We are a start-up that supplies walking aids to rehabilitation clinics. Our first clinics want a powered leg exoskeleton, so that people with a spinal cord injury can stand up, walk and sit down on crutches, with a therapist behind them.

1. We need 25 units a year, the first with users within eight months. Build cost should stay under $40,000 each.
2. It must fit users up to 100 kg, 1.60 to 1.80 m tall, with waists of 870 to 1,000 mm, in their own flat shoes. A therapist resizes it with hand tools and must be able to set both legs alike.
3. Total mass with batteries is 45 lb (20.4 kg) at most.
4. It may be 600 mm wide at most over rigid parts at its widest setting, for doorways and crutches.
5. Hips must move from 15° back to 120° forward, and knees from straight to 105°. Peak torque is 82 N m at each hip and 83 N m at each knee. Knees must reach 400°/s.
6. A leg must open 45° sideways for wheelchair transfers, and stay locked in walking.
7. If the user turns on a planted foot, the leg must give up to 40° either way and return by itself.
8. It must run four hours at an average 110 W, below 60 V DC, on batteries swapped by hand.
9. The therapist needs a stop control within reach. The knees must not fold if power fails.
10. Moving gaps must be closed to fingers or keep the 25 mm of ISO 13854.
11. It is used on dry indoor floors, with sweat and daily wiping. Between users it hangs empty from a ceiling eye of 12 mm bar.
12. Our workshop has welding, lathes, printers, mills, presses and a sewing room. Local suppliers cast, mould, forge, cut sheet, harden, plate and assemble electronics.

The designer's answer:

**What the legs must fit and carry**

1. **Lengths.** Thigh length is about 0.245 of body height and knee height 0.285. For 1.60 to 1.80 m that is 392 to 441 mm of thigh. From knee to floor it is 494 to 551 mm, with 17.5 mm of sole layers and some 20 mm of shoe. I set the thigh at 425 mm and knee to floor at 520 mm, each adjustable by -50 and +40 mm.

2. **Worst loads.** The user's weight goes through their own feet, but a forefoot landing loads the ankle: 981 N × 0.165 m = 162 N m, or 200 with the machine's 23.6 kg. I estimate 117 N m sideways at the hip in one-leg stance, still to be tested.

3. **Two driven joints per leg.** Hip and knee flexion are driven; the ankle is sprung. A driven ankle would add at least 545 g of bought drive parts per leg before any housing, at the end that swings most.

**A drive that fits beside the hip**

4. **Screw along the limb.** A motor and reducer across the joint is the simplest drive. The motor with its lid is 65 mm long, and a flat reducer adds about 30 mm. At the widest hip setting that makes 2 × (215 + 95) = 620 mm, over the limit. A ball screw along the limb fits in a housing 36 mm thick. The cost aim favours one kind of screw unit for all four joints.

5. **Motor and screw.** A 1.2 N m peak motor turns a 10 × 2.5 mm screw directly: 2π × 1.2 / 0.0025 × 0.9 = 2.7 kN. Screw and thrust bearings are rated at 3.9 kN. At 12,000 rpm the nut moves 500 mm/s.

6. **Hip linkage.** Two 100 mm links drive a 33 mm crank, with the screw 50 mm behind the axis. This gives -20 to 120° and at least 82 N m from 20 to 60°. At 120° the links push the nut sideways with 2.7 × 51.2 / 85.9 = 1.6 kN, or with 2.0 kN when the brake holds 3.3 kN. A size 9 rail rated at 2.55 kN takes that, so the screw sees only thrust.

7. **Knee linkage.** The drive sits on the thigh, so the shank doesn't swing it. That puts the screw 74 mm ahead of the knee axis. A 91 mm push rod straight to the knee's crank would leave a 14 mm lever at the straight knee, or 37 N m. One of 153 mm would keep the lever, but as a flat link of 10 × 3 mm it buckles at 2.0 kN, too close to its load of 1.5 kN. I put a rocker 62 mm from the knee axis and join it to the crank by couplers, as a parallelogram. The straight knee then has 55 N m, and 83 N m holds from 22 to 97°.

8. **Joint bearings.** The hip's sideways moment acts on two bushes 16.1 mm apart: 7.3 kN, plus half the thrust, is about 8.6 kN. On 18 × 10.2 mm that is 47 MPa, of the 140 that a composite bush bears in slow swings. The knee turns on needle bearings.

9. **Power failure.** Each motor has a spring-applied 1.3 N m brake. It holds 3.3 kN at the screw, or 68 N m on the straight knee's 21 mm lever and 84 N m on the straight hip's 26 mm. Hips without brakes would save some 350 g each, with stand, cap and screws, but could give way. At the narrowest hip width the cap round the hip's brake passes the battery by 213 - 20 - 27 - 164 = 2 mm, but its wider foot clears the battery's front edge by only 0.7 mm, so that edge must be rounded.

**Legs that open, twist and land**

10. **Opening sideways.** A clevis below the hip opens to 55°. A 6 mm ball lock pin, 16 mm from the pivot, holds it: 117 / 0.016 = 7.3 kN against 16 kN in double shear.

11. **Twisting.** A rigid thigh would pass a pivot on a planted foot into the user's leg. A sprung roller sits in a cam notch instead, gives way at about 50 N m and brings the leg back from 45°.

12. **Shank and ankle.** The inner shank tube is 15.88 mm outside with a 2 mm wall, a section modulus of 270 mm³. The forefoot load makes 200,000 / 270 = 740 MPa, beyond 7075 aluminium, so it is hardened 42CrMo4, which bears 250 N m once. Its fatigue life at the clamp has to be worked out before release. Two ankle springs of 230 N, 23 mm from the pivot, hold the foot at rest up to 5.3 N m.

13. **Foot plate.** Carbon laminate would be lighter, but needs lay-up tools for two hands. At 25 units and this price I mill 8 mm 7075 and pocket it.

**Holding the user**

14. **Torso.** Pelvis arms slide in a milled channel, 20 mm each way, to set hip width. Rails stiffen a 3 mm back plate up to the shoulder straps. Corset straps run through ladder locks to suit the waist.

15. **Leg lengths.** Slit clamps hold thigh and shank, with marks every 10 mm so that both legs match.

16. **Fingers.** A drum on the hip output closes the housing from below, and a hood, drum and rear shield close the knee.

**Batteries and leads**

17. Two 25.9 V, 272 Wh packs in series give 52 V, and 14 × 4.2 = 58.8 V when full. Each comes off by two thumb screws and a plug.

18. The stop button stands on top of the computer cover, behind the user. It cuts the drive supply, shorts the motor windings and drops the brakes.

19. Supply and bus cables make a free 450 mm loop outside each hip. The longest thigh takes 417 mm of it with the hip at 63°; whether the rest is enough for the bends has to be worked out. Foot sensor leads run inside the shank tubes.

**Making 25 a year without waiting for tools**

- Frames, outputs, side plates and shank clamps: milled 7075, anodised against sweat.
- Links, braces, back plate and folded covers: laser-cut, then drilled, reamed, rolled or bent.
- Shafts, pins and caps: turned; running surfaces hardened and ground.
- Housings' covers, drums and handset shells: nylon powder printing, since moulds would take money and months.
- Harness: cut and sewn. The keypad needs the only mould.
- Bought: motors, screws, rails, bearings, encoders, brakes, packs, buckles.

**Assembly and service**

1. Build the torso with its boards and battery packs, and leave the packs unplugged.
2. Fit nut, rail and potentiometer in each frame, and solder the potentiometer's leads while it is open. Run in the screw, stack bearings and motor, then tighten the nut once the screw has centred it. Fit the brakes.
3. Hang links and outputs, close the side plates and cap the shafts. Bolt the hip drives to the torso.
4. Under each hip join the rotation joint, the knee drive, the shank and the foot, in that order.
5. Lay cables, close covers, fit the harness, and run the gait hanging up.

Screws in metal get thread lock, except near plastics that it would harm and in the size clamps, which are opened for each user.

**Check against the brief**

- Delivery and cost: not costed, and the eight months aren't planned yet; both need suppliers' prices and lead times. The shared drive, the milled foot plate and printed covers serve both.
- User height: met by the lengths in 1 for average proportions. The tallest leave only 560 - 551 = 9 mm at the shank, so the first users must be measured before tubes are cut. Waist: met, 785 to 1,065 mm.
- User weight: to be tested at 100 kg. Users' own shoes: to be tested in the bindings.
- Resizing: met, with hex keys. The hip width has no scale and must be measured.
- Mass: missed. The pieces add up to about 23.6 kg, over 15% above the 20.4 kg budget. The hip brakes take 0.7 kg of it. The packs have 42 cells of 3.5 Ah and about 48 g; 56 of 2.6 Ah and 46 g would add 0.6 kg. Would 23.6 kg do?
- Width: met, 2 × (213 + 20 + 34.7) = 535 mm. The soft cable loops stand further out and can catch. An elastic tie must draw them in to the thigh; where it holds, and how far it gives for a bent hip and the longest thigh, has to be worked out.
- Movement: met, hip -20 to 120°, knee 0 to 120°.
- Hip torque: missed outside mid range. It is 70 N m at 0°, 69 at 90°, 41 at -20° and 47 at 120°, so the arms must help in rising.
- Knee torque: missed near straight, 55 N m, and beyond 97°. Are mid-range peaks enough at both joints? Full-range ones need stronger motors and screws, and more mass.
- Knee speed: met, about 780°/s at the longest lever.
- Sideways opening: met, 55°. Its lock in walking: to be tested, since the 117 N m is an estimate.
- Twist: travel met, 45°. The hip's peak torque already puts 49 N m on the 50 N m detent, so release and return are to be tested. The thigh brace must press further down, where the same torque twists less; how far has to be worked out.
- Running time: met at 110 W, 544 / 110 = 4.9 h. If all four brakes' 4 × 7.2 W come on top, only 3.9 h are left, so the draw must be measured, and the brakes perhaps held open at a lower voltage. Voltage: met by the full packs, 58.8 V; how far braking motors lift it is to be tested. Battery swap: met.
- Stop within reach: met, on the standing user's back about 1.5 m up. Knees and hips holding without power: to be tested.
- Finger gaps: met at hip and knee, with 28 mm at the hip and 25 mm at the knee. The drum's fins keep the slot behind the arm shut up to 120°; 30° shorter, they would open it from about 100°. With the shortest thigh, a hip stop at 135° would let the knee's motor cap come within about 8 mm of the hip housing. The stop at the 120° asked for leaves the cap, 160 mm from the axis, 8 + 160 × sin 15° = 49 mm. Missed at the ankle, whose cover leaves the ends of the stirrup's shoulders open. An elastic sleeve from cover to stirrup must close those ends. Its cut has to be worked out on a sewn sample, since it must stretch with the foot and stay clear of the heel strap and the sensors' plug. Missed too below the hip, where the clevis is open and the gap at the twist's stop pin closes from 7 mm to nothing. Both need a cover, still to be drawn.
- Sweat and wiping: to be tested. Blackened steel rusts in sweat, so screws and inner shank tubes need a better coating.
- Hanging: by a carabiner and cord sling, for the empty machine only. Its 0.23 kN is little for the carabiner's 22 kN, but the sling has no rating yet and must be ordered with one.

**Next**

1. Work out the ankle's sleeve, the cover below the hip, the cable loops' tie and the lower thigh brace, and put them into the model below, which has none of them yet. Those against falls and trapped fingers hold up its release.
2. Settle mass and torque with you before ordering motors and packs.

design.py (build123d, millimetres) builds the pieces and their assembly, and ends with product, the parts list, where each made piece names the folder of its shop programs. Its other words: bodies: what moves as one, the first standing still; joins: how the copies of a body hold; joints: a tree, each at 0 in the pose drawn; stops: copies that meet at the end of a range; loops: pins that close a linkage; couples: gears, screws, belts and cables; followers: pushed along until they touch; springs: their two ends; cables: drawn only; order: each copy with the way it comes from, and how far; show: about six seconds of the product at work; stands: false if it is held, hung or bolted down; mounted: what a wall, door or bench holds; bends: pressed aside as the other moves; yearly: how many are made in a year; spec: the ratings, loads, sizes and flows of such a product; drives: what moves each axis; tools: tool points with their payload; harnesses: wires and cables with their ends, holds and runs, cut to length. Part 1 of 5:

FILE: design.py
"""It faces +x; its left side is +y."""

import math
from functools import cache

from build123d import *


RIGHT, LEFT = -1, 1
SIDE = {RIGHT: "right", LEFT: "left"}
X, Y, Z = Vector(1, 0, 0), Vector(0, 1, 0), Vector(0, 0, 1)
CUT, KEEP = Mode.SUBTRACT, Mode.INTERSECT

HIP_HEIGHT, TORSO_LEAN = 962, 10
HIP_POSE = {RIGHT: 1, LEFT: 38}
KNEE_POSE = {RIGHT: 32, LEFT: 24}
ANKLE_REST = 5

# Skeleton
HIP_Y, THIGH, SHANK, ANKLE_IN, ANKLE_HEIGHT = 213, 425, 435, 22, 85
HIP_RANGE, KNEE_RANGE, ANKLE_RANGE = (-20, 120), (0, 120), (-10, 20)
ABDUCTION, ROTATION, WIDTH_TRAVEL, LENGTH_TRAVEL = 55, 45, 20, (-50, 40)
LENGTH_MARKS, MARK_D = range(LENGTH_TRAVEL[0], LENGTH_TRAVEL[1] + 1, 10), 1.5  # the scales by which both legs are set alike

# Fits and threads
RUN, BOND = 0.04, 0.05
TIGHT = {d: d - 0.02 for d in (4, 5, 6, 8)}  # reamed under size, where an m6 dowel must stay in
F7 = {5: 4.98, 6: 5.98, 8: 7.98, 10: 9.98, 18: 17.97}  # what runs in a wrapped bush ISO 3547 is ground to f7; the bush's seat is H7
PIN_SEAT = {d: round(d - 0.05, 2) for d in (5, 8, 10)}  # reamed under size, where such a pin must stay in
PITCH = {2: 0.4, 2.5: 0.45, 3: 0.5, 4: 0.7, 5: 0.8, 6: 1, 8: 1, 10: 1.5, 16: 2}
TAP_DRILL = {2: 1.6, 2.5: 2.05, 3: 2.5, 4: 3.3, 5: 4.2, 6: 5, 8: 7, 10: 8.5, 16: 14}
CLEAR = {2: 2.4, 2.5: 2.9, 3: 3.4, 4: 4.5, 5: 5.5, 6: 6.6}

# Drive housings: a frame between two side plates, with the joint axis as origin
FRAME_T, PLATE_T, PLATE_EDGE, CORNER = 30, 3, 1.5, 4.5
RECESS, LAND_W, LAND_L = 1.6, 5, 84  # the plates are thinned inside, but for a land that keeps the links on their trunnions
HALF, OUTER = FRAME_T / 2, FRAME_T / 2 + PLATE_T
SHAFT_D, CAP_D, CAP_T, DOWEL_D = 15, 23, 4, 5
HUB_R, HUB_W, HUB_BOSS_D, JOINT_BEARING = 27, FRAME_T - 2.1, 26, (SHAFT_D, 21, 12)  # at the knee, needle cups HK1512 between 1 mm thrust washers
BEARING_SEAT, SHAFT_END_D, SHAFT_L = JOINT_BEARING[1] - 0.03, 12, 2 * OUTER - 0.2  # R7; the caps clamp the plates to the shaft's shoulders
STOP_R, STOP_PIN_D, BUFFER_BORE, BUFFER_D, BUFFER_SQUEEZE, STOP_ARC_W = 19, 8, 7.8, 10, 0.4, 10.6  # buffered stop pin in a closed arc of the hub
LINK_T, LINK_Y, EYE_R, PIN_D, BUSH_D, CRANK_T = 3, 13, 7.5, 8, 10, 16

# Screw unit: z runs up the screw from the frame's top face, +x toward the rail
SCREW_D, LEAD, TOP_WALL, SEAT_DEPTH, SCREW_SEAT = 10, 2.5, 18, 15, 21.99
RAIL_WALL, RAIL_BACK, POT_WALL, POT_BACK = 28.5, 35.5, -30, -38
RAIL_ENDS, RAIL_HOLES, CARRIAGE_H, CARRIAGE_DROP = (-67.5, 57.5), [-58.5 + 20 * k for k in range(6)], 10, 0.8  # from the middle of the stroke
RAIL_SCREWS = RAIL_HOLES[::2] + RAIL_HOLES[-1:]
POT_L, POT_HOLES = 92, (-22, 22)
CARRIER_W, CARRIER_TOP, CARRIER_LOW, CARRIER_FOOT = 22, 17, -6, 3.5
CARRIER_X, NUT_SEAT, CARRIAGE_THREAD = RAIL_WALL - CARRIAGE_H, 18.5, 3
NUT_HOLES = [(x, y) for x in (-11.7, 11.7) for y in (-6.75, 6.75)]  # ball nut flange, PCD 27
CARRIAGE_HOLES = [(y, z - CARRIAGE_DROP) for y in (-7.5, 7.5) for z in (-8, 8)]  # size 9 long carriage
CAN_D, CAN_H, STATOR_D, STACK, LID_TOP, LEAD_Z, COVER_SCREW_Z = 54, 50, 42, (15, 45), 65, 54.3, 61.5
TIE_SCREWS = [(x, y) for x in (-21.8, 21.8) for y in (-10, 10)]
ENCODER_EARS, HUB_PIN_Z, HUB_PIN_D, HUB_COLLAR_D = (-14, 14), 53, 2, 16
BRAKE_Z, BRAKE_D, BRAKE_H, BRAKE_CAP_SCREW_Z = 83, 48, 32, 80
SHROUD_H, STAND_RIM_Z, BRAKE_CAP_Z = 74, 75.5, (77, 120.5)  # the cap clears the hip frame at full flexion with the shortest thigh
COVER_WINDOW = (26, 4)  # at the foot of each motor cover, where the can's bare flange shows
BRAKE_SCREWS = [(20 * math.cos(math.radians(a)), 20 * math.sin(math.radians(a))) for a in (0, 120, 240)]

# Hip drive
HIP_TILT, HIP_SCREW_X, HIP_TOP, HIP_BACK, HIP_OUTPUT_T = 22, -50, 190, -98.5, 22
HIP_CRANK, HIP_CRANK_ANGLE, HIP_LINK, HIP_LINK_BOW = 33, 174, 100, 10
HIP_STOP_ANGLE, HIP_STROKE_MID, HIP_BUSH_Z = 100, 85, 8
HIP_PLATE_SCREWS = [(-88, 178), (-17, 181), (-88, 140), (-16, 128), (-16, 85), (-78, -3)]
HIP_DOWELS = [(-89, 160), (-13.5, 50)]
HIP_RECESS = [(-77, 10), (-44, 10), (-22, 40), (-22, 170), (-77, 170)]
HIP_LIP, HIP_DRUM_R, HIP_DRUM_END, FIN_END = (-43, 1), 42.3, 160, 76  # the drum passes the frame's lip; its ends in degrees
FIN_T, FIN_Y, FIN_SLOT, FIN_SAW_D, FIN_SAW_AT = 3, (-8, 0, 8), 4, 80, (-1.5, 3)
PELVIS_BOLTS, PELVIS_DOWELS = [(-89, z) for z in (77, 96, 116)], [(-89, z) for z in (86.5, 106)]
HIP_CLIP, HIP_REAR_CLIP = (-90, 60), (10.25, 128)

# Knee drive
KNEE_TILT, KNEE_SCREW_X, KNEE_TOP = 8.5, 74, 215
KNEE_CRANK, KNEE_CRANK_ANGLE, COUPLER, COUPLER_BOW, ROCKER_ANGLE, PUSH_ROD = 36, 31.5, 62, 9, 70, 91
KNEE_STOP_ANGLE, KNEE_STROKE_MID, KNEE_BUSH_Z, KNEE_POT_Z, COUPLER_Y = 95, 135, 58, 138, 9.7
KNEE_PLATE_SCREWS = [(41, 207), (104.5, 207), (105.5, 137), (105.5, 97), (80, 33), (40, 138)]
KNEE_DOWELS = [(40, 104), (95, 48)]
KNEE_RECESS = [(60, 60), (101, 60), (101, 195), (55, 195), (55, 100)]
SLEEVE_SCREWS, SLEEVE_DOWELS = [(28, 205), (28, 106)], [(28, 194), (28, 117)]
BROW, BROW_Z, GUARD_CREASE, GUARD_BEVEL = 2, 182, ((5, -50), 36), 0.04  # the crease's start and angle, and the slope beyond it
POT_LEAD, KNEE_CLIPS = 40, [(34, 166), (4, 42), (48, 82)]
GUARD_D, GUARD_AT, GUARD_WALL, GUARD_LIP, GUARD_SCREW, GUARD_SCREW_Y = 118, (9.5, 3), 2.5, -34, 19, 7
DRUM_R, DRUM_END, SHIELD_PEGS, PEG_D = 52, 78, [(16, 73), (-5, 38.5)], 3

# Thigh, z from the hip axis
LOCK_Z, LOCK_D, LOCK_GRIP, LOCK_TIP, ABDUCTION_Z, TONGUE_R, TONGUE_T = -70, 6, 30, 7, -86, 10, 14
CLEVIS_TOP, CLEVIS_W, COLLAR_Z, SPINDLE_END = -63, LOCK_GRIP - 0.4, -108, -140.1
SPINDLE_D, SPINDLE_FILLET, SPINDLE_SEAT, SPINDLE_FLANGE, SPINDLE_BUSH_L = 18, 1.5, 20, 26, 12
HOUSING_R, HOUSING_TOP, HOUSING_END, BOSS_X, BOSS_W, BOSS_END = 17, -109, -163, 48, 30, -141
CAM_T, CAM_NOTCH, CAM_EDGE = 8, (11.6, 0, 5.2), [(21.1, 5.9, 2), (20.3, 14.2, 20), (15, 20, 2), (-CLEVIS_W / 2, 20, 1)]
CAM_Z, CAM_LIFT, CAM_R, CAM_ROOM = COLLAR_Z + CAM_T / 2, 7.7, 26, CAM_T + 2
ROLLER_D, ROLLER_BUSH, ROLLER_PIN_L = 12, (5, 7, CAM_T), 23
ROLLER_X = CAM_NOTCH[0] + ROLLER_D / 2 / math.sin(math.atan2(CAM_EDGE[0][1], CAM_EDGE[0][0] - CAM_NOTCH[0]))
DETENT_X, DETENT_BORE, PISTON_NOSE, PISTON_TAIL, PISTON_SLOT, PISTON_WINDOW = (17.5, 66.4), 25, 7, 5, CAM_T + 0.5, 15
DETENT_SCREWS = [(y, CAM_Z + z) for y in (-11.5, 11.5) for z in (-11.5, 11.5)]
ROTATION_STOP_X = -(CLEVIS_W + DOWEL_D) / 2 / math.cos(math.radians(ROTATION))
SLIDER_D, SPIGOT_D, SLIDER_END, SLIDER_PIN_Z, KEY_Z, KEYWAY_FLOOR, SLIDER_FILLET = 22, 27, -300, -154, -250, 8, 2.3
BRACE_Z, BRACE_H, BRACE_T, BRACE_DROP, THIGH_PAD_T = -135.5, 50, 5, 40, 8
BRACE_SCREWS, CUFF_SCREWS = [(x, z) for x in (22, 39) for z in (0.5, 14)], [(30.5, z) for z in (-18, 18)]
BRACE_FACE, CUFF_CLAMP_W, CUFF_CLAMP_T = BOSS_W / 2 + BRACE_T, 24, 4
BRACE_X, BRACE_END, BRACE_SLOT = 89, 125, (111, 117)
BRACE_PATH = [(15, BRACE_FACE - BRACE_T / 2), (BRACE_X, BRACE_FACE - BRACE_T / 2, 43), (BRACE_X, BRACE_END)]
THIGH_PAD_PATH = [(43, 24), (82.5, 24, 36.5), (82.5, BRACE_SLOT[0])]
THIGH_BACK_PATH = [(42, 21), (-40, 21, 60), (-108, 68, 45), (-108, 138, 70), (-84, 162)]
THIGH_LAP_PATH = [THIGH_BACK_PATH[-1], (-60, 186, 70), (BRACE_X - 2, 186, 50), (BRACE_X - 2, BRACE_END + 10)]

# Thigh sleeve and amplifier, z from the knee axis
SLEEVE_TOP, SLEEVE_END, SLEEVE_BACK, SLEEVE_CLAMP = 210, 75, -19, [(-18.5, 190), (-18.5, 203)]
AMP_SIZE, AMP_HOLES, BOARD_T, AMP_LIFT = (50, 112), [(x, y) for x in (-18.5, 18.5) for y in (-35, 35)], 1.6, 3
AMP_AT, THIGH_COVER_Y = (4, 135), 33
THIGH_COVER = [(-25, 224, 8), (-25, 62, 8), (-8, 54, 8), (36, 54, 8), (36, 224, 8)]

# Shank, z from the knee axis
TUBE_D, TUBE_WALL, TUBE_TOP, TUBE_END, SOCKET_END, TUBE_PIN_Z, WIRE_HOLE_Z = 22, 3, -37, -229, -72, -55, -84
SHIN_D, SHIN_WALL, SHIN_TOP, SHIN_KEY_Z, SHIN_BENDS, SHIN_BEND_R = 15.88, 2, -150, -208, (-305, -372), 48  # a 16 mm tube, ground to slide
SHIN_KEY, SHIN_KEY_DOG, SHIN_KEYWAY_FLOOR, SHIN_KEY_PLAY = (4, 5), (2.5, 1.1), 7.1, 0.05  # set screw ISO 4028 M4 x 5 and its dog point
CLAMP_H, CLAMP_SCREW_X, CLAMP_SEAT_Y, SLIT = 32, -17, -7, 3.2
CUFF_Z, CUFF_X, CUFF_Y, CUFF_R, CUFF_FLAT = -128, 10, 91, 58.5, 16
CALF_X, CALF_R, SHIN_STRAP_W, SHIN_STRAP_Z, HOOK_T = -58, 54, 38, 56, 2
STRAP_TIP_R, SHIN_PATCH_W, SHIN_PATCH_ANGLE = 11, 50, 55
SHIN_CORDS, CORD_D = [(212, 48), (238, 40)], 2  # angle round the calf, and drop
SHELL_T, SHELL_H, SHIN_PAD_T, SHIN_PLATE_T, SHIN_ARM_T = 3, 120, 8, 5, 8
SHIN_PLATE_X = CUFF_X + CUFF_R + SHELL_T / 2
SHIN_PLATE_SCREWS, SHIN_ARM_SCREWS, SHIN_ARM_HOLES, SLEEVE_NUT_D = (-24, 24), (-7, 7), [(26, -9), (26, 9)], 7
SHIN_COLLAR_D, SHIN_PIN_D, SHIN_PINS = 33, 6, (-12, 12)

# Ankle and foot, from the ankle axis; +y is inward
ANKLE_W, ANKLE_T, ANKLE_TOP, ANKLE_SEAT, ANKLE_ROOF, ANKLE_KEEL, ANKLE_COVER_T, ANKLE_COVER_SCREW = 68, 22, 55, 25, 14.5, -14.5, 36, (11, 20)
ANKLE_SOCKET, ANKLE_PAD, ANKLE_PIN_Z = 15.85, (16, 28), 40  # the tube is pressed in, and pinned through a pad on each face
ANKLE_BUSH, HEAD_D, HEAD_T, NECK_W, NECK_R, ANKLE_WASHER_T = (10, 12, 5), 28, 5.8, 24, 3, 1  # the stirrup's head between its thrust washers
ANKLE_COLLAR, ANKLE_COVER_ROOF = (20, 23), (64, 67)
ANKLE_FLANK = (19, 34, 18)  # from this x, and under this z, the housing is so thin
ANKLE_SLOT, GROUND_Z = (37, HEAD_T + 2 * ANKLE_WASHER_T + 0.1), -22
ANKLE_SPRING_X, ANKLE_SPRING, ANKLE_PLUG, PLUNGER_D, PLUNGER_L, PLUNGER_HEAD, PLUNGER_FILLET = 23, (8.6, 13.6, 43), 16, 6, 13, 3, 0.5
PLUNGER_CROWN, PLUNGER_EDGE = 7, 0.3
STIRRUP_T, STIRRUP_W, SHOULDER_W, SHOULDER_DROP, TREAD_T, FOOT_PLATE_T, LINER_T = 6, 70, 60, 16, 2, 8, 1.5
PLATE_TOP = TREAD_T + FOOT_PLATE_T - ANKLE_HEIGHT
SOLE_TOP = PLATE_TOP + STIRRUP_T + LINER_T
STIRRUP_PATH = [(0, HEAD_D / 2 + 0.2), (0, PLATE_TOP + STIRRUP_T / 2, 26), (65, PLATE_TOP + STIRRUP_T / 2)]  # the wide bend that wear plate asks
STIRRUP_SCREWS, STIRRUP_FORK = [(x, y) for x in (-27, 27) for y in (31, 57)], 40
SOLE = [(-22, 56, 44), (20, 28, 20), (150, 54, 48), (205, 72, 42), (160, 74, 45), (45, 400, -298)]
FOOT_FLOOR = 2  # under the pockets, each of which runs round circles (x, y, r)
FOOT_POCKETS = [
    [(81, 30, 5), (128, 28, 8), (170, 30, 7), (170, 47, 7), (130, 42, 7)],
    [(81, 82, 5), (130, 82, 7), (170, 85, 7), (170, 96, 7), (128, 97, 8)],
    [(88, 56, 5), (143, 63, 9)],
    [(187, 30, 6), (226, 51, 8), (233, 58, 5), (187, 57, 6)],
    [(187, 73, 6), (234, 75, 8), (216, 93, 14), (187, 106, 6)],
    [(-48, 76, 6), (-16, 74, 6), (-16, 90, 6), (-28, 87, 8)],
    [(-12, 25, 6), (2, 25, 6), (2, 54, 6), (-12, 54, 6)],
    [(-43, 28, 5), (-43, 39, 5), (-52, 39, 5)],
]
SENSORS, SENSOR_D, ANKLE_LEAD_Z, ANKLE_LEAD_D = {"heel": (-52, 56), "toe": (165, 66)}, 18, (ANKLE_ROOF + ANKLE_SEAT) / 2, 8.5

# Webbing: 25 mm tape goes round the bars of buckles and ladder locks
WEB_T, TAPE_T, TAPE_W, BAR_D, BUCKLE_BAR, LADDER_BAR = 2, 1.5, 25, 5.5, 20, 7
TAPE_R, LOOP, SEAM_GAP = 1.5 * TAPE_T, BAR_D + TAPE_T, 0.15
BINDINGS = {"Instep": (62, 7.2, 103.4, 38), "Toe": (155, 6, 119, 9)}  # x, the foot plate's two edges there, and how high the empty strap stands at them
BINDING_SLOPE, BINDING_SLOT, BINDING_GAP, HEEL_Z, HEEL_LOCK_X = 25, (10.75, 4), 1.25, 22.5, 12
HEEL_Y = 15  # the heel strap passes inside the stirrup's bend

# Torso, from the middle of the hip axis
BACK_X, BACK_T, BACK_W, BACK_TOP, HORN = -151, 3, 122, 540, (42, 620)
BACK_FRONT = BACK_X + BACK_T
BEAM_T, ARM_T, ARM_Z, ARM_H, ARM_PAD_T, ARM_PAD_H, WIDTH_SCREWS = 12, 16, 56, 40, 14, 54, (56, 92)
ARM_FLUTE, ARM_FLUTE_Y, ARM_FLUTE_Z = (8, 11), (32, 97), 12.5  # they stay inside the beam at every width
SPINE_Y, SPINE_W, SPINE_T, SPINE_Z, SPINE_SCREWS = 107, 14, 21, (36, 400), (160, 230, 310, 390)
UPPER_W, UPPER_T, UPPER_Z, UPPER_SCREW_Z = 12, 10, (300, 515), 505
BEAM_SCREWS, SPINE_BOLTS = ([(s * y, ARM_Z + z) for s in SIDE for z in (-13, 13)] for y in (WIDTH_SCREWS[0], SPINE_Y))
BACK_CLIPS, CORD_CLIP = [(87, 117), (42, 116), (38, 140)], (-43, 512)
BACK_END, BACK_VENTS = -28, range(-42, 43, 14)
BATTERY, BATTERY_Y, BATTERY_Z, BATTERY_WALL, BATTERY_CAP_T = (60, 42), 143, (112, 532), 1.5, 4
BATTERY_X, BATTERY_LUG, BATTERY_SCREW_Z = BACK_X - BATTERY[0] / 2, BATTERY_Y - SPINE_Y, (BATTERY_Z[0] + 3, BATTERY_Z[1] - 3)
BATTERY_PAD_T, CLINCH_D = 74, 6.4
COVER_T, COVER_W = 1, 200
POWER_COVER, COMPUTER_COVER = (130, 318, 76), (320, 500, 56)  # from z, to z, depth
COVER_POSTS = {c: [(y, z) for y in (-92, 92) for z in (c[0] + 12, c[1] - 12)] for c in (POWER_COVER, COMPUTER_COVER)}
STOP_BUTTON_Y, SWITCH_Y, BUTTON_X = 0, 36, BACK_X - 28
HIP_AMP_AT, POWER_BOARD_Z, COMPUTER_Z, BOARD_LIFT = (69, 218), 222, 405, 6
POWER_BOARD, COMPUTER_BOARD, BOARD_EDGE = (82, 120), (100, 80), 5
PAD_T, PAD_EDGE, PAD_COVER_T = 26, 6, 1
PAD = [(-114, 23, 12), (114, 23, 12), (114, 470, 60), (70, 520, 35), (-70, 520, 35), (-114, 470, 60)]
WING_SCREW_X, WING_SCREWS = 7.5, (140, 200, 260)
WING_END, WING_TOP, WING_TAPE, PIPING = 120, (450, 405), (20, 0.8, 300), 4
WING_T, WING_PATH = 5, [(BACK_FRONT, 117.5), (-126, 117.5, 20), (-97, 147.5, 25), (-62, 147.5)]
CORSET_T, CORSET_Z, BELT_T, BELT_W = 4, 72, 1.5, 50
CORSET_Y, CORSET_R, CORSET_ROOT, CORSET_LAP = 152, 85, -84, 64
BELT_Y, BELT_R = (v + (CORSET_T + BELT_T) / 2 for v in (CORSET_Y, CORSET_R))
FLAP_X, LOWER_BELT_X, BELT_X = {LEFT: 28, RIGHT: 34}, {RIGHT: 36.75, LEFT: 40.25}, {RIGHT: 43.75, LEFT: 47.25}  # the layers in front, with hook-and-loop between
CORSET_PATH = {s: [(CORSET_ROOT, s * CORSET_Y), (x, s * CORSET_Y, CORSET_R), (x, -s * CORSET_LAP)] for s, x in FLAP_X.items()}
LOWER_BELT_PATH, LOWER_BELT_Z = [(CORSET_ROOT, BELT_Y), (LOWER_BELT_X[RIGHT], BELT_Y, BELT_R), (LOWER_BELT_X[RIGHT], -CORSET_LAP)], 99
BELT_Z, BELT_SEAM = {LEFT: (241, 135), RIGHT: (206, 110)}, 20  # a cross belt is sewn to so many degrees of its flap's bend
CORSET_STRAP_Z, CORSET_TAB_L, CORSET_TAIL = (145, 250), 36, 72  # the tail in degrees round the flap
CORSET_TAPES, FLAP_TAPE_Z, BELT_TAPE = {"Flap": (100, 125), "Belt": (50, 125), "Belt end": (38, 50)}, 150, {RIGHT: (38, 105), LEFT: (-38, 145)}
STRAP_Y, STRAP_TOP, STRAP_ROLL, STRAP_W, STRAP_T = 62, 625, 5, 52, 10
STRAP_L, ADJUSTER_L, ADJUSTER_Z = 460, 380, (152, 190)
STRAP_DRAPE = {
    LEFT: [(-143, 524), (-143, 650, 36), (-30, 565, 120), (26, 450, 150), (26, 335, 75), (6, 285)],
    RIGHT: [(-143, 524), (-143, 648, 26), (-80, 565, 100), (-52, 470, 150), (-52, 345, 80), (-72, 300)],
}
STAY_T, STAY_PATH, STAY_SCREWS = 5, [(BACK_X - 2.5, 524), (BACK_X - 2.5, 556, 17.5), (-195, 592, 17.5), (-195, 626)], (530, 539)
WEBBING_SCREW_Z, STRAP_CLAMP_Z = 614, (524, 546)
STERNUM_Z = 372
HANDSET, HANDSET_AT, HANDSET_WALL = (48, 135, 20), (57, -25, 160), 2
HANDSET_SCREWS = [(x, y) for x in (-16, 16) for y in (-56, 44)]
HANDSET_KEYS = [(0, -38), (0, -27), (0, -49), (-11, -38), (11, -38), (-11, -26), (11, -26)]
HANDSET_CORD, CORD_GRIP, GRIP_SCREWS, GRIP_SEAT = 3.3, 3, [(x, 62) for x in (-6, 6)], 8.5
DISPLAY, DISPLAY_Y, DISPLAY_PINS_Y = (16, 66), 16, -17
SLING_D, SLING_RISE, CARABINER = 5, 88, (48, 100, 9)

# Plugs: their nets by pin, and their places along the boards' edges
PHASES, BUS, HANDSET_NETS, FOOT_NETS = ["PHASE_U", "PHASE_V", "PHASE_W"], ["STOP", "GND", "CANH", "CANL"], ["+3V3", "GND", "SCL", "SDA"], ["+3V3", "HEEL", "+3V3", "TOE"]
SENSOR_NETS = ["+5V", "GND", "ENC_A", "ENC_B", "ENC_Z", "HALL_U", "HALL_V", "HALL_W", "+3V3", "POT", "GND", "+12V", "BRAKE"]
LINK_NETS = [*BUS, "+12V", "ENABLE", "ON_A", "ON_B", "MID_SENSE", "BAT_SENSE"]
AMP_PLUGS, COMPUTER_PLUGS = {"J1": -11, "J2": 12, "J3": -12, "J4": 2, "J5": 15}, {"J2": 14, "J3": -18, "J4": 34}
OUTLET_X, BATTERY_PLUG, FUSE_PEG, CLIP_FOOT = (14.8, 26.9), (25, -26.5), (-28.1, -15.7), 3


# ---------------------------------------------------------------- sketch and feature helpers
def polar(r, angle, about=(0, 0)):
    return about[0] + r * math.cos(math.radians(angle)), about[1] + r * math.sin(math.radians(angle))


def heading(a, b):
    return math.degrees(math.atan2(b[1] - a[1], b[0] - a[0]))


def turned(point, angle):
    return (*polar(math.hypot(*point[:2]), heading((0, 0), point) + angle), *point[2:])


def trace(points, closed=False):
    """Lines through points (x, y) or (x, y, corner radius)."""
    spots, corners, edges = [Vector(p[0], p[1]) for p in points], [], []
    for k, p in enumerate(spots):
        if len(points[k]) == 2:
            corners.append((p, None, p))
            continue
        a, b, r = (spots[k - 1] - p).normalized(), (spots[(k + 1) % len(spots)] - p).normalized(), points[k][2]
        half = math.acos(a.dot(b)) / 2
        corners.append((p + a * r / math.tan(half), p + (a + b).normalized() * (r / math.sin(half) - r), p + b * r / math.tan(half)))
    for k, (start, middle, end) in enumerate(corners):
        if middle is not None:
            edges.append(Edge.make_three_point_arc(start, middle, end))
        if closed or k + 1 < len(corners):
            edges.append(Edge.make_line(end, corners[(k + 1) % len(corners)][0]))
    return edges


def outline(*points):
    return Face(Wire(trace(points, True)))


def oblong(x0, x1, y0, y1, r=0):
    return outline(*[(x, y, r) if r else (x, y) for x, y in ((x0, y0), (x1, y0), (x1, y1), (x0, y1))])


def disc(d, at=(0, 0)):
    return Pos(*at) * Face(Wire.make_circle(d / 2))


def belt(*circles):
    """The outline that runs anticlockwise round circles (x, y, r); a negative r is a hollow."""
    runs, edges = [], []
    for a, b in zip(circles, circles[1:] + circles[:1]):
        normal = heading(a, b) - math.degrees(math.acos((a[2] - b[2]) / math.dist(a[:2], b[:2])))
        runs.append((polar(a[2], normal, a), polar(b[2], normal, b), normal))
    for k, c in enumerate(circles):
        sweep_angle = (runs[k][2] - runs[k - 1][2]) % 360 - 360 * (c[2] < 0)
        edges += [Edge.make_three_point_arc(runs[k - 1][1], polar(c[2], runs[k - 1][2] + sweep_angle / 2, c), runs[k][0]), Edge.make_line(*runs[k][:2])]
    return Face(Wire(edges))


def slot(a, b, width):
    return belt((*a, width / 2), (*b, width / 2))


def beside(path, gap):
    """The path that runs gap to the left of this one."""
    ways, out = [heading(a, b) for a, b in zip(path, path[1:])], []
    for p, a, b in zip(path, ways[:1] + ways, ways + ways[-1:]):
        turn = (b - a + 180) % 360 - 180
        out.append((*polar(gap / math.cos(math.radians(turn / 2)), a + turn / 2 + 90, p), *(r - math.copysign(1, turn) * gap for r in p[2:])))
    return out


def other_hand(path):
    return [(x, -y, *r) for x, y, *r in path]


def cut_to(path, length):
    """The path with its last run made as long as the cut length leaves it."""
    return [*path[:-1], polar(length - Wire(trace(path)).length, heading(*path[-2:]), path[-1])]


def looped(path, way, tail, sewn=False):
    """Webbing that goes on round a bar at the path's end, to its left (way 1) or right, and comes back: as a free tail, or down onto itself."""
    end, ahead = path[-1], heading(*path[-2:])
    tip = polar(TAPE_T + SEAM_GAP if sewn else LOOP, ahead + 90 * way, polar(-tail, ahead, end))
    return [*path[:-1], (*end, TAPE_R), (*polar(LOOP, ahead + 90 * way, end), TAPE_R), tip]


def strip(path, t):
    """The edge of a bent sheet, strap or pad whose middle follows the path."""
    a, b = beside(path, t / 2), beside(path, -t / 2)
    return outline(*b, *a[::-1])


def plan(face, z0, z1, mode=Mode.ADD):
    extrude(Plane.XY.offset(z0) * face, z1 - z0, dir=Z, mode=mode)


def side(face, y0, y1, mode=Mode.ADD):
    extrude(Plane.XZ.offset(-y0) * face, y1 - y0, dir=Y, mode=mode)


def front(face, x0, x1, mode=Mode.ADD):
    extrude(Plane.YZ.offset(x0) * face, x1 - x0, dir=X, mode=mode)


def lathe(profile, at=(0, 0, 0), along=Z, mode=Mode.ADD):
    """Revolves points (diameter, height) or (diameter, height, corner radius) about an axis."""
    place = Plane(at, z_dir=along).location
    revolve(place * (Plane.XZ * outline(*[(d / 2, *rest) for d, *rest in profile])), Axis(at, along), mode=mode)


def rod(at, along, d, length, mode=Mode.ADD):
    extrude(Plane(at, z_dir=along) * disc(d), length, dir=along, mode=mode)


def bore(at, along, d, depth, lead=0):
    lathe([(0, 0), *([(d + 2 * lead, 0)] if lead else []), (d, lead), (d, depth), (0, depth)], at, along, CUT)


def tapped(at, along, m, depth):
    """A blind thread, with its tap drill three pitches deeper."""
    core, end = TAP_DRILL[m], depth + 3 * PITCH[m]
    lathe([(0, 0), (m, 0), (m, depth), (core, depth), (core, end), (0, end + 0.3 * core)], at, along, CUT)


def countersunk(at, along, m, depth):
    head = 2.24 * m
    lathe([(0, 0), (head, 0), (CLEAR[m], (head - CLEAR[m]) / 2), (CLEAR[m], depth), (0, depth)], at, along, CUT)


def mark(at, along):
    bore(at, along, MARK_D, 0.3 * MARK_D)


def slant(path, t, start, end, way, share=lambda u: u):
    """Trims a standing band above (way 1) or below (way -1) a line of its flat blank; share is how far the line has risen at u of the length."""
    line, sections = Wire(trace(path)), []
    for k in range(-1, 18):
        u = min(max(k / 16, 0), 1)
        ahead = line.tangent_at(u)
        p, across = line.position_at(u) + ahead * (k / 16 - u) * line.length + Z * (start + (end - start) * share(k / 16)), Z.cross(ahead) * (t / 2 + 2)
        sections.append(Wire.make_polygon([p - across, p + across, p + across + Z * way * 250, p - across + Z * way * 250]))
    add(Solid.make_loft(sections), mode=CUT)


def bent_wire(edges, d):
    line = Wire(edges)
    return Solid.sweep(Plane(line.position_at(0), z_dir=line.tangent_at(0)) * disc(d), line)


def stop_arc(pin_angle, turn):
    """The arc in a hub that the stop buffer runs in; at the ends of the range the buffer is already squeezed."""
    r = STOP_ARC_W / 2
    early = math.degrees((r - BUFFER_D / 2 + BUFFER_SQUEEZE) / STOP_R)
    ends = (pin_angle + early, pin_angle + turn - early)
    inner = Edge.make_three_point_arc(*[polar(STOP_R - r, a) for a in (ends[0], pin_angle + turn / 2, ends[1])])
    outer = Edge.make_three_point_arc(*[polar(STOP_R + r, a) for a in (ends[0], pin_angle + turn / 2, ends[1])])
    caps = [Edge.make_three_point_arc(polar(STOP_R - r, a), polar(r, a + k * 90, polar(STOP_R, a)), polar(STOP_R + r, a)) for a, k in zip(ends, (-1, 1))]
    return Face(Wire([inner, caps[0], outer, caps[1]]))


def mirrored(part, plane=Plane.XZ):
    with BuildPart() as other:
        add(part.mirror(plane))
    return other.part


@cache
def ring(inside, outside, length, edge=0):
    with BuildPart() as part:
        rim = [(outside - 2 * edge, 0), (outside, edge), (outside, length - edge), (outside - 2 * edge, length)] if edge else [(outside, 0), (outside, length)]
        lathe([(inside, 0), *rim, (inside, length)])
    return part.part


def band(path, t, width):
    with BuildPart() as part:
        plan(strip(path, t), -width / 2, width / 2)
    return part.part


# ---------------------------------------------------------------- screw unit, the same in all four drives
def make_motor_can():
    """Its floor is the cover plate between the thrust bearings; its spigot centres it in the frame."""
    with BuildPart() as can:
        lathe([(9.5, 0), (16.05, 0), (16.05, -1.5), (18, -1.5), (18, -7.8), (21, -7.8), (22 - RUN, -7.3), (22 - RUN, 0), (CAN_D - 1, 0), (CAN_D, 0.5),
               (CAN_D, 6), (44.4, 6), (44.4, CAN_H - 6), (CAN_D, CAN_H - 6), (CAN_D, CAN_H),
               (STATOR_D + 1, CAN_H), (STATOR_D + BOND, CAN_H - 0.5), (STATOR_D + BOND, STACK[0]), (39.5, STACK[0]), (39.5, 5), (16.05, 5), (16.05, 4), (9.5, 4)])
        for x, y in TIE_SCREWS:
            bore((x, y, 0), Z, CLEAR[3], CAN_H)
    return can.part


def make_motor_lid():
    with BuildPart() as lid:
        lathe([(11, LID_TOP), (11, 63.3), (14.99, 63.3), (14.99, 58.4), (15.8, 58), (39.5, 58), (39.5, 48), (41.3, 48), (STATOR_D, 48.35), (STATOR_D, CAN_H), (CAN_D, CAN_H), (CAN_D, LID_TOP)])
        for x, y in TIE_SCREWS:
            bore((x, y, LID_TOP), -Z, CLEAR[3], LID_TOP - CAN_H)
        for y in ENCODER_EARS:
            bore((0, y, LID_TOP), -Z, 2, 7)
        for x, y in BRAKE_SCREWS:
            tapped((x, y, LID_TOP), -Z, 3, 6)
        for s in SIDE:
            tapped((0, s * CAN_D / 2, COVER_SCREW_Z), -s * Y, 3, 6)
        bore((-CAN_D / 2, 0, LEAD_Z), X, 6.5, 9)  # phase leads
    return lid.part


def make_rotor_hub():
    """A cross pin through its collar drives the ball screw."""
    with BuildPart() as hub:
        lathe([(6, 14), (11, 14), (12 - BOND, 14.5), (12 - BOND, STACK[1]), (HUB_COLLAR_D, STACK[1]), (HUB_COLLAR_D, 56.5), (HUB_COLLAR_D - 1, 57), (6, 57)])
        bore((0, HUB_COLLAR_D / 2, HUB_PIN_Z), -Y, HUB_PIN_D, HUB_COLLAR_D)
    return hub.part


def make_thrust_sleeve():
    return ring(8.05, 12, 3)


def make_nut_carrier():
    """Carries the links on two trunnions in line with the screw and over the middle of the carriage.
    The ball nut floats in its seat, and is screwed tight once the screw has centred it."""
    foot, half, upper = CARRIER_X - CARRIER_FOOT, CARRIER_W / 2, CARRIAGE_HOLES[1][1]
    with BuildPart() as carrier:
        side(outline((-18, CARRIER_TOP), (-18, CARRIER_LOW), (foot, CARRIER_LOW), (foot, -13), (CARRIER_X, -13), (CARRIER_X, CARRIER_TOP)), -half, half)
        rod((0, -LINK_Y - LINK_T / 2, 0), Y, PIN_D - RUN, 2 * LINK_Y + LINK_T)
        bore((0, 0, CARRIER_TOP), -Z, NUT_SEAT, CARRIER_TOP - CARRIER_LOW, 0.3)
        for s in SIDE:  # the driver's way to the upper carriage screws, with a relief that leaves their seats flat
            side(oblong(-20, foot, upper - 2.9, upper + 2.9) + slot((foot - 1.55, upper - 2.9), (foot - 1.55, upper + 2.9), 3.1), s * 4.5, s * half, CUT)
        for x, y in NUT_HOLES:
            bore((x, y, CARRIER_TOP), -Z, 4, CARRIER_TOP - upper)
        for y, z in CARRIAGE_HOLES:
            bore((CARRIER_X, y, z), -X, CLEAR[3], CARRIER_FOOT)
        side(oblong(-18, -15, -1.55, 1.55), -half, half, CUT)  # takes the potentiometer's pin
    return carrier.part


def running_pin(d, length):
    return ring(0, F7[d], length, 0.3)


def make_link_pin():
    return running_pin(PIN_D, FRAME_T - 0.4)


def make_rocker_pin():
    return running_pin(PIN_D, 2 * OUTER)


def make_roller_pin():
    return running_pin(ROLLER_BUSH[0], ROLLER_PIN_L)


def make_ankle_pin():
    return running_pin(ANKLE_BUSH[0], ANKLE_T)


def make_link_spacer():
    return ring(8.1, 13, 3.4)


def joint_shaft(journal):
    """The bearings run on its hard, ground skin; its shoulders hold the side plates apart."""
    half = [(journal, HALF - 0.3), (journal - 0.6, HALF), (SHAFT_END_D - 0.01, HALF), (SHAFT_END_D - 0.01, SHAFT_L / 2 - 0.3), (SHAFT_END_D - 0.6, SHAFT_L / 2), (0, SHAFT_L / 2)]
    with BuildPart() as shaft:
        lathe([(d, -z) for d, z in half[::-1]] + half)
        for s in SIDE:
            tapped((0, 0, s * SHAFT_L / 2), -s * Z, 5, 10)
    return shaft.part


def make_joint_shaft():
    return joint_shaft(SHAFT_D)


def make_hip_shaft():
    return joint_shaft(F7[SPINDLE_D])


def end_cap(d):
    with BuildPart() as cap:
        lathe([(0, 0), (d, 0), (d, 2), (d - 4, CAP_T), (0, CAP_T)])
        countersunk((0, 0, CAP_T), -Z, 5, CAP_T)
    return cap.part


def make_shaft_cap():
    return end_cap(CAP_D)


def make_stop_buffer():
    return ring(BUFFER_BORE, BUFFER_D, FRAME_T - 1)


def link(length, bow=0, at=0.5):
    """A flat link with two bushed eyes, bowed toward -y to clear the joint's hub."""
    with BuildPart() as part:
        if bow:
            plan(strip([(0, 0), (at * length, -bow - 1.5, 30), (length, 0)], 12), -LINK_T / 2, LINK_T / 2)
        else:
            plan(oblong(0, length, -5, 5), -LINK_T / 2, LINK_T / 2)
        for x in (0, length):
            plan(disc(2 * EYE_R, (x, 0)), -LINK_T / 2, LINK_T / 2)
            bore((x, 0, -LINK_T / 2), Z, BUSH_D, LINK_T)
    return part.part


def make_hip_link():
    return link(HIP_LINK, HIP_LINK_BOW, 0.68)


def make_knee_push_rod():
    return link(PUSH_ROD)


def make_knee_coupler():
    return link(COUPLER, COUPLER_BOW)


def screw_unit_seats(x, top, way, middle, pot_z, rail_back):
    """The holes of a frame for motor, rail and potentiometer; way is the side on which the rail lies."""
    bore((x, 0, top), -Z, SCREW_SEAT, SEAT_DEPTH, 0.5)  # bearing 608
    bore((x, 0, top), -Z, 18, TOP_WALL)
    for dx, y in TIE_SCREWS:
        tapped((x + dx, y, top), -Z, 3, 7)
    for dz in RAIL_SCREWS:
        z = middle + dz
        countersunk((x + way * rail_back(z), 0, z), -way * X, 3, rail_back(z) - RAIL_WALL)
    for dz in POT_HOLES:
        countersunk((x + way * POT_BACK, 0, pot_z + dz), way * X, 3, POT_WALL - POT_BACK)


def cover_windows():
    side(oblong(-COVER_WINDOW[0] / 2, COVER_WINDOW[0] / 2, -COVER_WINDOW[1], COVER_WINDOW[1], 1), -CAN_D, CAN_D, CUT)


def plate_seats(screws, dowels):
    for x, z in screws:
        for s in SIDE:
            tapped((x, s * HALF, z), -s * Y, 3, 6.5)
    for x, z in dowels:
        bore((x, HALF, z), -Y, TIGHT[DOWEL_D], FRAME_T)


def side_plate(face, recess, land, screws, holes):
    with BuildPart() as plate:
        side(face, HALF, OUTER)
        chamfer(plate.edges().group_by(Axis.Y)[-1], PLATE_EDGE)
        side(outline(*[(*p, 8) for p in recess]) - slot(*[(land[0], land[1] + k * LAND_L / 2) for k in SIDE], LAND_W), HALF, HALF + RECESS, CUT)
        for x, z in screws:
            countersunk((x, OUTER, z), -Y, 3, PLATE_T)
        for (x, z), d in [((0, 0), SHAFT_END_D), *holes]:
            bore((x, OUTER, z), -Y, d, PLATE_T)
    return plate.part


def bearing_seat(d, lead):
    for s in SIDE:
        bore((0, s * HUB_W / 2, 0), -s * Y, d, HUB_W / 2, lead)


# ---------------------------------------------------------------- hip
def hip_rail_back(z):
    return HIP_SCREW_X - HIP_BACK if z > 50 else RAIL_BACK


HIP_HEEL = HIP_SCREW_X - RAIL_BACK
HIP_REAR = [(HIP_BACK, HIP_TOP), (HIP_BACK, 54, 6), (HIP_HEEL, 42, 8)]


def make_hip_frame():
    """Its underside stays 28 mm from the arm at full extension; its nose is a comb for the drum's fins."""
    rail, pot, roof = HIP_SCREW_X - RAIL_WALL, HIP_SCREW_X - POT_WALL, HIP_TOP - TOP_WALL
    face = HIP_SCREW_X - POT_BACK
    with BuildPart() as frame:
        side(outline(*HIP_REAR, (HIP_HEEL, -14, 4), (-62, HIP_LIP[1], 10), (*HIP_LIP, 2), (HIP_LIP[0], HIP_BUSH_Z, 2), (-66, HIP_BUSH_Z, 2), (-69, 4, CORNER), (rail, 4, CORNER), (rail, roof, CORNER), (pot, roof, CORNER), (pot, 45, 2), (-12, 32.5, 3), (10, 27.5, 2), (5.5, 37, 10), (face, 58, 8), (face, HIP_TOP)), -HALF, HALF)
        for s in SIDE:  # the links pass either side of the screw's end bearing
            side(oblong(-62, -30, -10, 20), s * CARRIER_W / 2, s * HALF, CUT)
        for y in FIN_Y:
            side(slot(FIN_SAW_AT, (FIN_SAW_D, FIN_SAW_AT[1]), FIN_SAW_D), y - FIN_SLOT / 2, y + FIN_SLOT / 2, CUT)
        screw_unit_seats(HIP_SCREW_X, HIP_TOP, -1, HIP_STROKE_MID, HIP_STROKE_MID, hip_rail_back)
        bore((HIP_SCREW_X, 0, HIP_BUSH_Z), -Z, 8, 40)
        bore((HIP_BACK, 0, 150), X, 7, 20)  # potentiometer lead
        tapped((HIP_BACK, *HIP_REAR_CLIP), X, 3, 6.5)
        plate_seats([*HIP_PLATE_SCREWS, HIP_CLIP], HIP_DOWELS)
        for x, z in PELVIS_BOLTS:
            bore((x, HALF, z), -Y, 6, FRAME_T)
        for s in SIDE:
            for x, z in PELVIS_DOWELS:
                bore((x, s * HALF, z), -s * Y, TIGHT[6], 9.5)
    return frame.part


def hip_plate(holes):
    face = HIP_SCREW_X - POT_BACK
    shape = outline(*HIP_REAR, (HIP_HEEL, -21, 16), (-2, -39, 14), (27, -4, 24), (6, 37, 20), (face, 58, 8), (face, HIP_TOP))
    return side_plate(shape, HIP_RECESS, (HIP_SCREW_X, HIP_STROKE_MID), HIP_PLATE_SCREWS, [(polar(STOP_R, HIP_STOP_ANGLE), TIGHT[STOP_PIN_D]), *[(p, DOWEL_D) for p in HIP_DOWELS], *holes])


@cache
def make_hip_outer_plate_left():
    return hip_plate([(HIP_CLIP, CLEAR[3])])


def make_hip_outer_plate_right():
    return mirrored(make_hip_outer_plate_left())


@cache
def make_hip_inner_plate_right():
    return hip_plate([(p, CLEAR[6]) for p in PELVIS_BOLTS + PELVIS_DOWELS])


def make_hip_inner_plate_left():
    return mirrored(make_hip_inner_plate_right())


HIP_PIN = polar(HIP_CRANK, HIP_CRANK_ANGLE)


def hip_block(grow=0):
    return belt(*[(x, z, r + grow) for x, z, r in ((0, 0, HUB_R), (*HIP_PIN, 8), (-25, -42, -14), (0, -48, 10), (25, -42, -14))])


@cache
def make_hip_output_left():
    """Crank, hub and arm; the two flats on its tongue stop the abduction. It turns on the same flanged bushes as the spindle:
    standing on one leg, 117 N m sideways, loads one with 8.6 kN or 47 MPa, of the 140 that it bears in slow swings."""
    half, end = HIP_OUTPUT_T / 2, ABDUCTION_Z - TONGUE_R
    neck = TONGUE_T / 2 - RUN
    with BuildPart() as output:
        side(hip_block(), -half, half)
        side(outline((-10, -48), (-10, -53, 2), (-neck, -57, CORNER), (-neck, end), (neck, end), (neck, -57, CORNER), (10, -53, 2), (10, -48)), -half, half)
        side(stop_arc(HIP_STOP_ANGLE + HIP_TILT - HIP_RANGE[1], HIP_RANGE[1] - HIP_RANGE[0]), -half, half, CUT)
        corner = (TONGUE_R * math.tan(math.radians(ABDUCTION / 2)), end)
        front(outline((-20, end), (*corner, TONGUE_R), polar(30, ABDUCTION, corner), (30, 40), (-20, 40)), -50, 50, KEEP)
        side(disc(HUB_BOSS_D), -HUB_W / 2, HUB_W / 2)
        bearing_seat(SPINDLE_SEAT, 1)
        bore((HIP_PIN[0], -half, HIP_PIN[1]), Y, PIN_SEAT[PIN_D], HIP_OUTPUT_T)
        bore((-10, 0, ABDUCTION_Z), X, BUSH_D, 20)
        bore((-10, 0, LOCK_Z), X, LOCK_D, 20)
    return output.part


def make_hip_output_right():
    return mirrored(make_hip_output_left())


def make_hip_drum():
    """Turns with the output, 0.7 mm from the frame's lip, and keeps the housing shut from below up to full flexion.
    Ahead of the crank it goes on as three fins, too close for a finger, which pass through the frame's nose."""
    half, far = HIP_OUTPUT_T / 2, 3 * HIP_DRUM_R
    sector = lambda end: disc(2 * HIP_DRUM_R) & outline((0, 0), polar(far, end), (-far, 0), (0, -far))
    with BuildPart() as drum:
        side(sector(HIP_DRUM_END), -half, half)
        for y in FIN_Y:
            side(sector(FIN_END), y - FIN_T / 2, y + FIN_T / 2)
        side(hip_block(BOND), -half, half, CUT)
    return drum.part


def make_hip_motor_cap():
    """Covers motor, encoder and brake; the leads come down inside its tail.
    Round the brake it is slimmer, and passes the battery at the narrowest hip width."""
    def skin(wall):
        with BuildPart() as solid:
            plan(belt((0, 0, 29.2 - wall), (-30, 0, 24 - wall)), 0, 82 - wall)
            fillet(solid.edges().group_by(Axis.Z)[-1], 12 - wall)
            plan(belt((0, 0, 27 - wall), (-20, 0, 20 - wall)), CAN_H, BRAKE_CAP_Z[1] - wall)
            fillet(solid.edges().group_by(Axis.Z)[-1], 3 - wall)
        return solid.part
    with BuildPart() as cap:
        add(skin(0))
        add(skin(2), mode=CUT)
        bore((0, -35, COVER_SCREW_Z), Y, CLEAR[3], 70)
        front(slot((0, -5), (0, 16), 16), -60, -40, CUT)
        cover_windows()
    return cap.part


# ---------------------------------------------------------------- knee
ROCKER_AT = polar(COUPLER, ROCKER_ANGLE)
KNEE_FACE, KNEE_BACK = KNEE_SCREW_X + RAIL_BACK, KNEE_SCREW_X + POT_BACK
KNEE_NOSE = [(75, 21), (KNEE_FACE, 48)]
NOSE_ANGLE = heading(*KNEE_NOSE)
NOSE_OUT = Plane.XZ.from_local_coords(polar(1, NOSE_ANGLE - 90))
NOSE_SCREWS = [Plane.XZ.from_local_coords((*polar(GUARD_SCREW, NOSE_ANGLE, KNEE_NOSE[0]), s * GUARD_SCREW_Y)) for s in SIDE]
KNEE_FRONT = [(*KNEE_NOSE[1], 5), (KNEE_FACE, BROW_Z, 7), (KNEE_FACE + BROW, BROW_Z + 2 * BROW, 3), (KNEE_FACE + BROW, KNEE_TOP)]
KNEE_EDGE = [(3, KNEE_TOP, 3), (20, 88, 30), (-36, -4, 22), (16, -30, 22), (42, 10, 40), (*KNEE_NOSE[0], 15), *KNEE_FRONT]


def make_knee_frame():
    rail, pot, roof = KNEE_SCREW_X + RAIL_WALL, KNEE_SCREW_X + POT_WALL, KNEE_TOP - TOP_WALL
    with BuildPart() as frame:
        side(outline((KNEE_BACK, KNEE_TOP), (KNEE_BACK, 98, 2), (pot, 98, 2), (pot, roof, CORNER), (rail, roof, CORNER), (rail, 54, CORNER), (94, 54, CORNER), (91, KNEE_BUSH_Z, 2), (67, KNEE_BUSH_Z, 1), (67, 30, 3),
                     (*KNEE_NOSE[0], 2), *KNEE_FRONT), -HALF, HALF)
        screw_unit_seats(KNEE_SCREW_X, KNEE_TOP, 1, KNEE_STROKE_MID, KNEE_POT_Z, lambda z: RAIL_BACK)
        bore((KNEE_SCREW_X, 0, KNEE_BUSH_Z), -Z, 8, 40)
        bore((KNEE_SCREW_X, 0, 32), -Z, 11, 20)
        plate_seats(KNEE_PLATE_SCREWS, KNEE_DOWELS)
        for spot in NOSE_SCREWS:
            tapped(spot, -NOSE_OUT, 3, 6.5)
    return frame.part

@cache
def make_knee_plate_left():
    """The plate on the left of either knee."""
    holes = [(polar(STOP_R, KNEE_STOP_ANGLE), TIGHT[STOP_PIN_D]), (ROCKER_AT, PIN_SEAT[PIN_D]), *[(p, 3) for p in KNEE_CLIPS], ((KNEE_SCREW_X + POT_WALL + 4, KNEE_POT_Z + POT_LEAD), 7)]
    holes += [(p, DOWEL_D) for p in KNEE_DOWELS + SLEEVE_DOWELS] + [(p, PEG_D + 0.2) for p in SHIELD_PEGS]
    return side_plate(outline(*KNEE_EDGE), KNEE_RECESS, (KNEE_SCREW_X, KNEE_STROKE_MID), KNEE_PLATE_SCREWS + SLEEVE_SCREWS, holes)


def make_knee_plate_right():
    return mirrored(make_knee_plate_left())


def make_knee_rocker():
    with BuildPart() as rocker:
        plan(belt((0, 0, 9), (KNEE_CRANK, 0, 8)), -CRANK_T / 2, CRANK_T / 2)
        plan(disc(16), 0.2 - HALF, HALF - 0.2)
        bore((0, 0, -HALF), Z, BUSH_D, FRAME_T)
        bore((KNEE_CRANK, 0, -HALF), Z, PIN_SEAT[PIN_D], FRAME_T)
    return rocker.part


KNEE_PIN = polar(KNEE_CRANK, KNEE_CRANK_ANGLE)


def knee_block(grow=0):
    return belt(*[(x, z, r + grow) for x, z, r in ((*KNEE_PIN, 9), (0, 0, HUB_R), (-34, -42, -20), (-12, SOCKET_END + 2, 2), (12, SOCKET_END + 2, 2), (34, -42, -20))])


def coupler_room(grow=0):
    return belt(*[(x, z, r + grow) for x, z, r in ((*KNEE_PIN, 9.5), (85, 50, 9), (-20, 60, 9), (-34, 19, 9), (0, 0, -HUB_BOSS_D / 2))])


def make_knee_output():
    """Hub, crank and tube socket."""
    half = HUB_W / 2
    with BuildPart() as output:
        side(knee_block(), -half, half)
        side(stop_arc(KNEE_STOP_ANGLE - KNEE_TILT, KNEE_RANGE[1]), -half, half, CUT)
        for s in SIDE:
            side(coupler_room(), s * CRANK_T / 2, s * half, CUT)
        bearing_seat(BEARING_SEAT, 0.3)
        bore((KNEE_PIN[0], -half, KNEE_PIN[1]), Y, PIN_SEAT[PIN_D], HUB_W)
        bore((0, 0, SOCKET_END), Z, TUBE_D + BOND, TUBE_TOP - SOCKET_END, 0.5)
        bore((0, -half, TUBE_PIN_Z), Y, TIGHT[4], HUB_W)
    return output.part


def make_knee_guard():
    """A hood on the frame's nose. Its lip rides 1 mm over the drum at every angle, and stays 25 mm from the straight shank."""
    cheek, r = HALF + GUARD_WALL, GUARD_D / 2
    with BuildPart() as guard:
        lathe([(0, -cheek), (GUARD_D - 3, -cheek), (GUARD_D, 1.5 - cheek), (GUARD_D, cheek - 1.5), (GUARD_D - 3, cheek), (0, cheek)], (GUARD_AT[0], 0, GUARD_AT[1]), Y)
        (x, z), angle = GUARD_CREASE
        crease = Plane((x, 0, z), x_dir=Y, z_dir=Plane.XZ.from_local_coords(polar(1, angle)))
        for s in SIDE:
            extrude(crease * outline((s * cheek, 0), (s * cheek, -r), (s * (cheek - r * GUARD_BEVEL), -r)), GUARD_D, both=True, mode=CUT)
        side(outline((0, 0), polar(2 * r, -115), (2 * r, -2 * r), (2 * r, KNEE_NOSE[0][1]), KNEE_NOSE[0]), -cheek, cheek, KEEP)
        side(outline(polar(r - 1, -12, GUARD_AT), polar(GUARD_SCREW - 3, NOSE_ANGLE - 5, KNEE_NOSE[0]), polar(r - 1, 25, GUARD_AT)), 1.5 - cheek, cheek - 1.5)  # gusset
        side(outline(*beside(KNEE_EDGE, -0.3)), -cheek, cheek, CUT)
        lip = outline((0, 0), polar(2 * r, GUARD_LIP), polar(2 * r, GUARD_LIP + 3)) - disc(2 * DRUM_R + 2)
        side(disc(GUARD_D - 2 * GUARD_WALL, GUARD_AT) - lip, -HALF, HALF, CUT)
        side(outline((0, 0), polar(3 * r, -130), polar(3 * r, GUARD_LIP)), -HALF, HALF, CUT)
        tab = [polar(-10, heading(KNEE_EDGE[4], KNEE_NOSE[0]), KNEE_NOSE[0]), (*KNEE_NOSE[0], 2), polar(GUARD_SCREW + 6, NOSE_ANGLE, KNEE_NOSE[0])]
        side(strip(beside(tab, -GUARD_WALL / 2), GUARD_WALL), -HALF, HALF)
        for spot in NOSE_SCREWS:
            bore(spot, NOSE_OUT, CLEAR[3], GUARD_WALL)
    return guard.part


def make_knee_drum():
    """Turns with the shank inside the guard, and keeps the bent knee closed; its narrow end passes between the couplers."""
    half = HUB_W / 2
    with BuildPart() as drum:
        side(disc(2 * DRUM_R) & outline((0, 0), (0, -70), (80, -70), (80, 80), polar(80, DRUM_END)), -half, half)
        side(disc(2 * (DRUM_R - GUARD_WALL)) & outline((0, 0), (0, -70), (80, -70), (80, 10)), GUARD_WALL - half, half - GUARD_WALL, CUT)
        side(knee_block(BOND), -half, half, CUT)
        for s in SIDE:
            side(coupler_room(), s * (CRANK_T / 2 - 0.3), s * half, CUT)
    return drum.part


def make_knee_shield():
    """Closes the back of the knee between the side plates, in which its four pegs sit."""
    half = HALF - 0.1
    with BuildPart() as shield:
        side(slot((-13.5, 30.5), (15, 77.5), GUARD_WALL), -half, half)
        for x, z in SHIELD_PEGS:
            rod((x, -half, z), Y, 2 * PEG_D, 2 * half)
            rod((x, 0.5 - OUTER, z), Y, PEG_D, 2 * OUTER - 1)
    return shield.part


def make_knee_motor_shroud():
    """A sleeve round the motor, with a duct behind for its leads."""
    with BuildPart() as shroud:
        lathe([(0, 0), (58.5, 0), (58.5, SHROUD_H - 1.5), (55.5, SHROUD_H), (0, SHROUD_H)])
        plan(oblong(-42, 0, -11, 11, 6), 0, SHROUD_H - 2)
        side(outline((20, 0), (RAIL_BACK, 0), (RAIL_BACK, 30, 20), (31, SHROUD_H - 3), (20, SHROUD_H - 3)), -11, 11)
        bore((0, 0, 0), Z, CAN_D + 0.4, 90)
        plan(oblong(-40.5, 0, -9, 9, 4), 0, 90, CUT)
        side(slot((-35, -5), (-35, 14), 11), -15, 15, CUT)
        cover_windows()
        bore((0, -35, COVER_SCREW_Z), Y, CLEAR[3], 70)
    return shroud.part


def make_brake_stand():
    """Carries the brake on three legs over the encoder; its rim is the bright ring under the cap."""
    with BuildPart() as stand:
        plan(disc(49), STAND_RIM_Z, BRAKE_Z)
        for x, y in BRAKE_SCREWS:
            plan(disc(8, (x, y)), LID_TOP, STAND_RIM_Z)
            bore((x, y, LID_TOP), Z, CLEAR[3], 30)
        bore((0, 0, LID_TOP), Z, 12, 30)
        for s in SIDE:
            tapped((0, s * 24.5, BRAKE_CAP_SCREW_Z), -s * Y, 3, 6)
    return stand.part


def make_brake_cap():
    with BuildPart() as cap:
        plan(disc(52.5), *BRAKE_CAP_Z)
        fillet(cap.edges().group_by(Axis.Z)[-1], 3)
        plan(disc(49.5), BRAKE_CAP_Z[0], BRAKE_CAP_Z[1] - 2.2, CUT)
        bore((0, -35, BRAKE_CAP_SCREW_Z), Y, CLEAR[3], 70)
        front(slot((0, LID_TOP), (0, BRAKE_Z + 15), 7), -30, -20, CUT)  # brake leads
    return cap.part
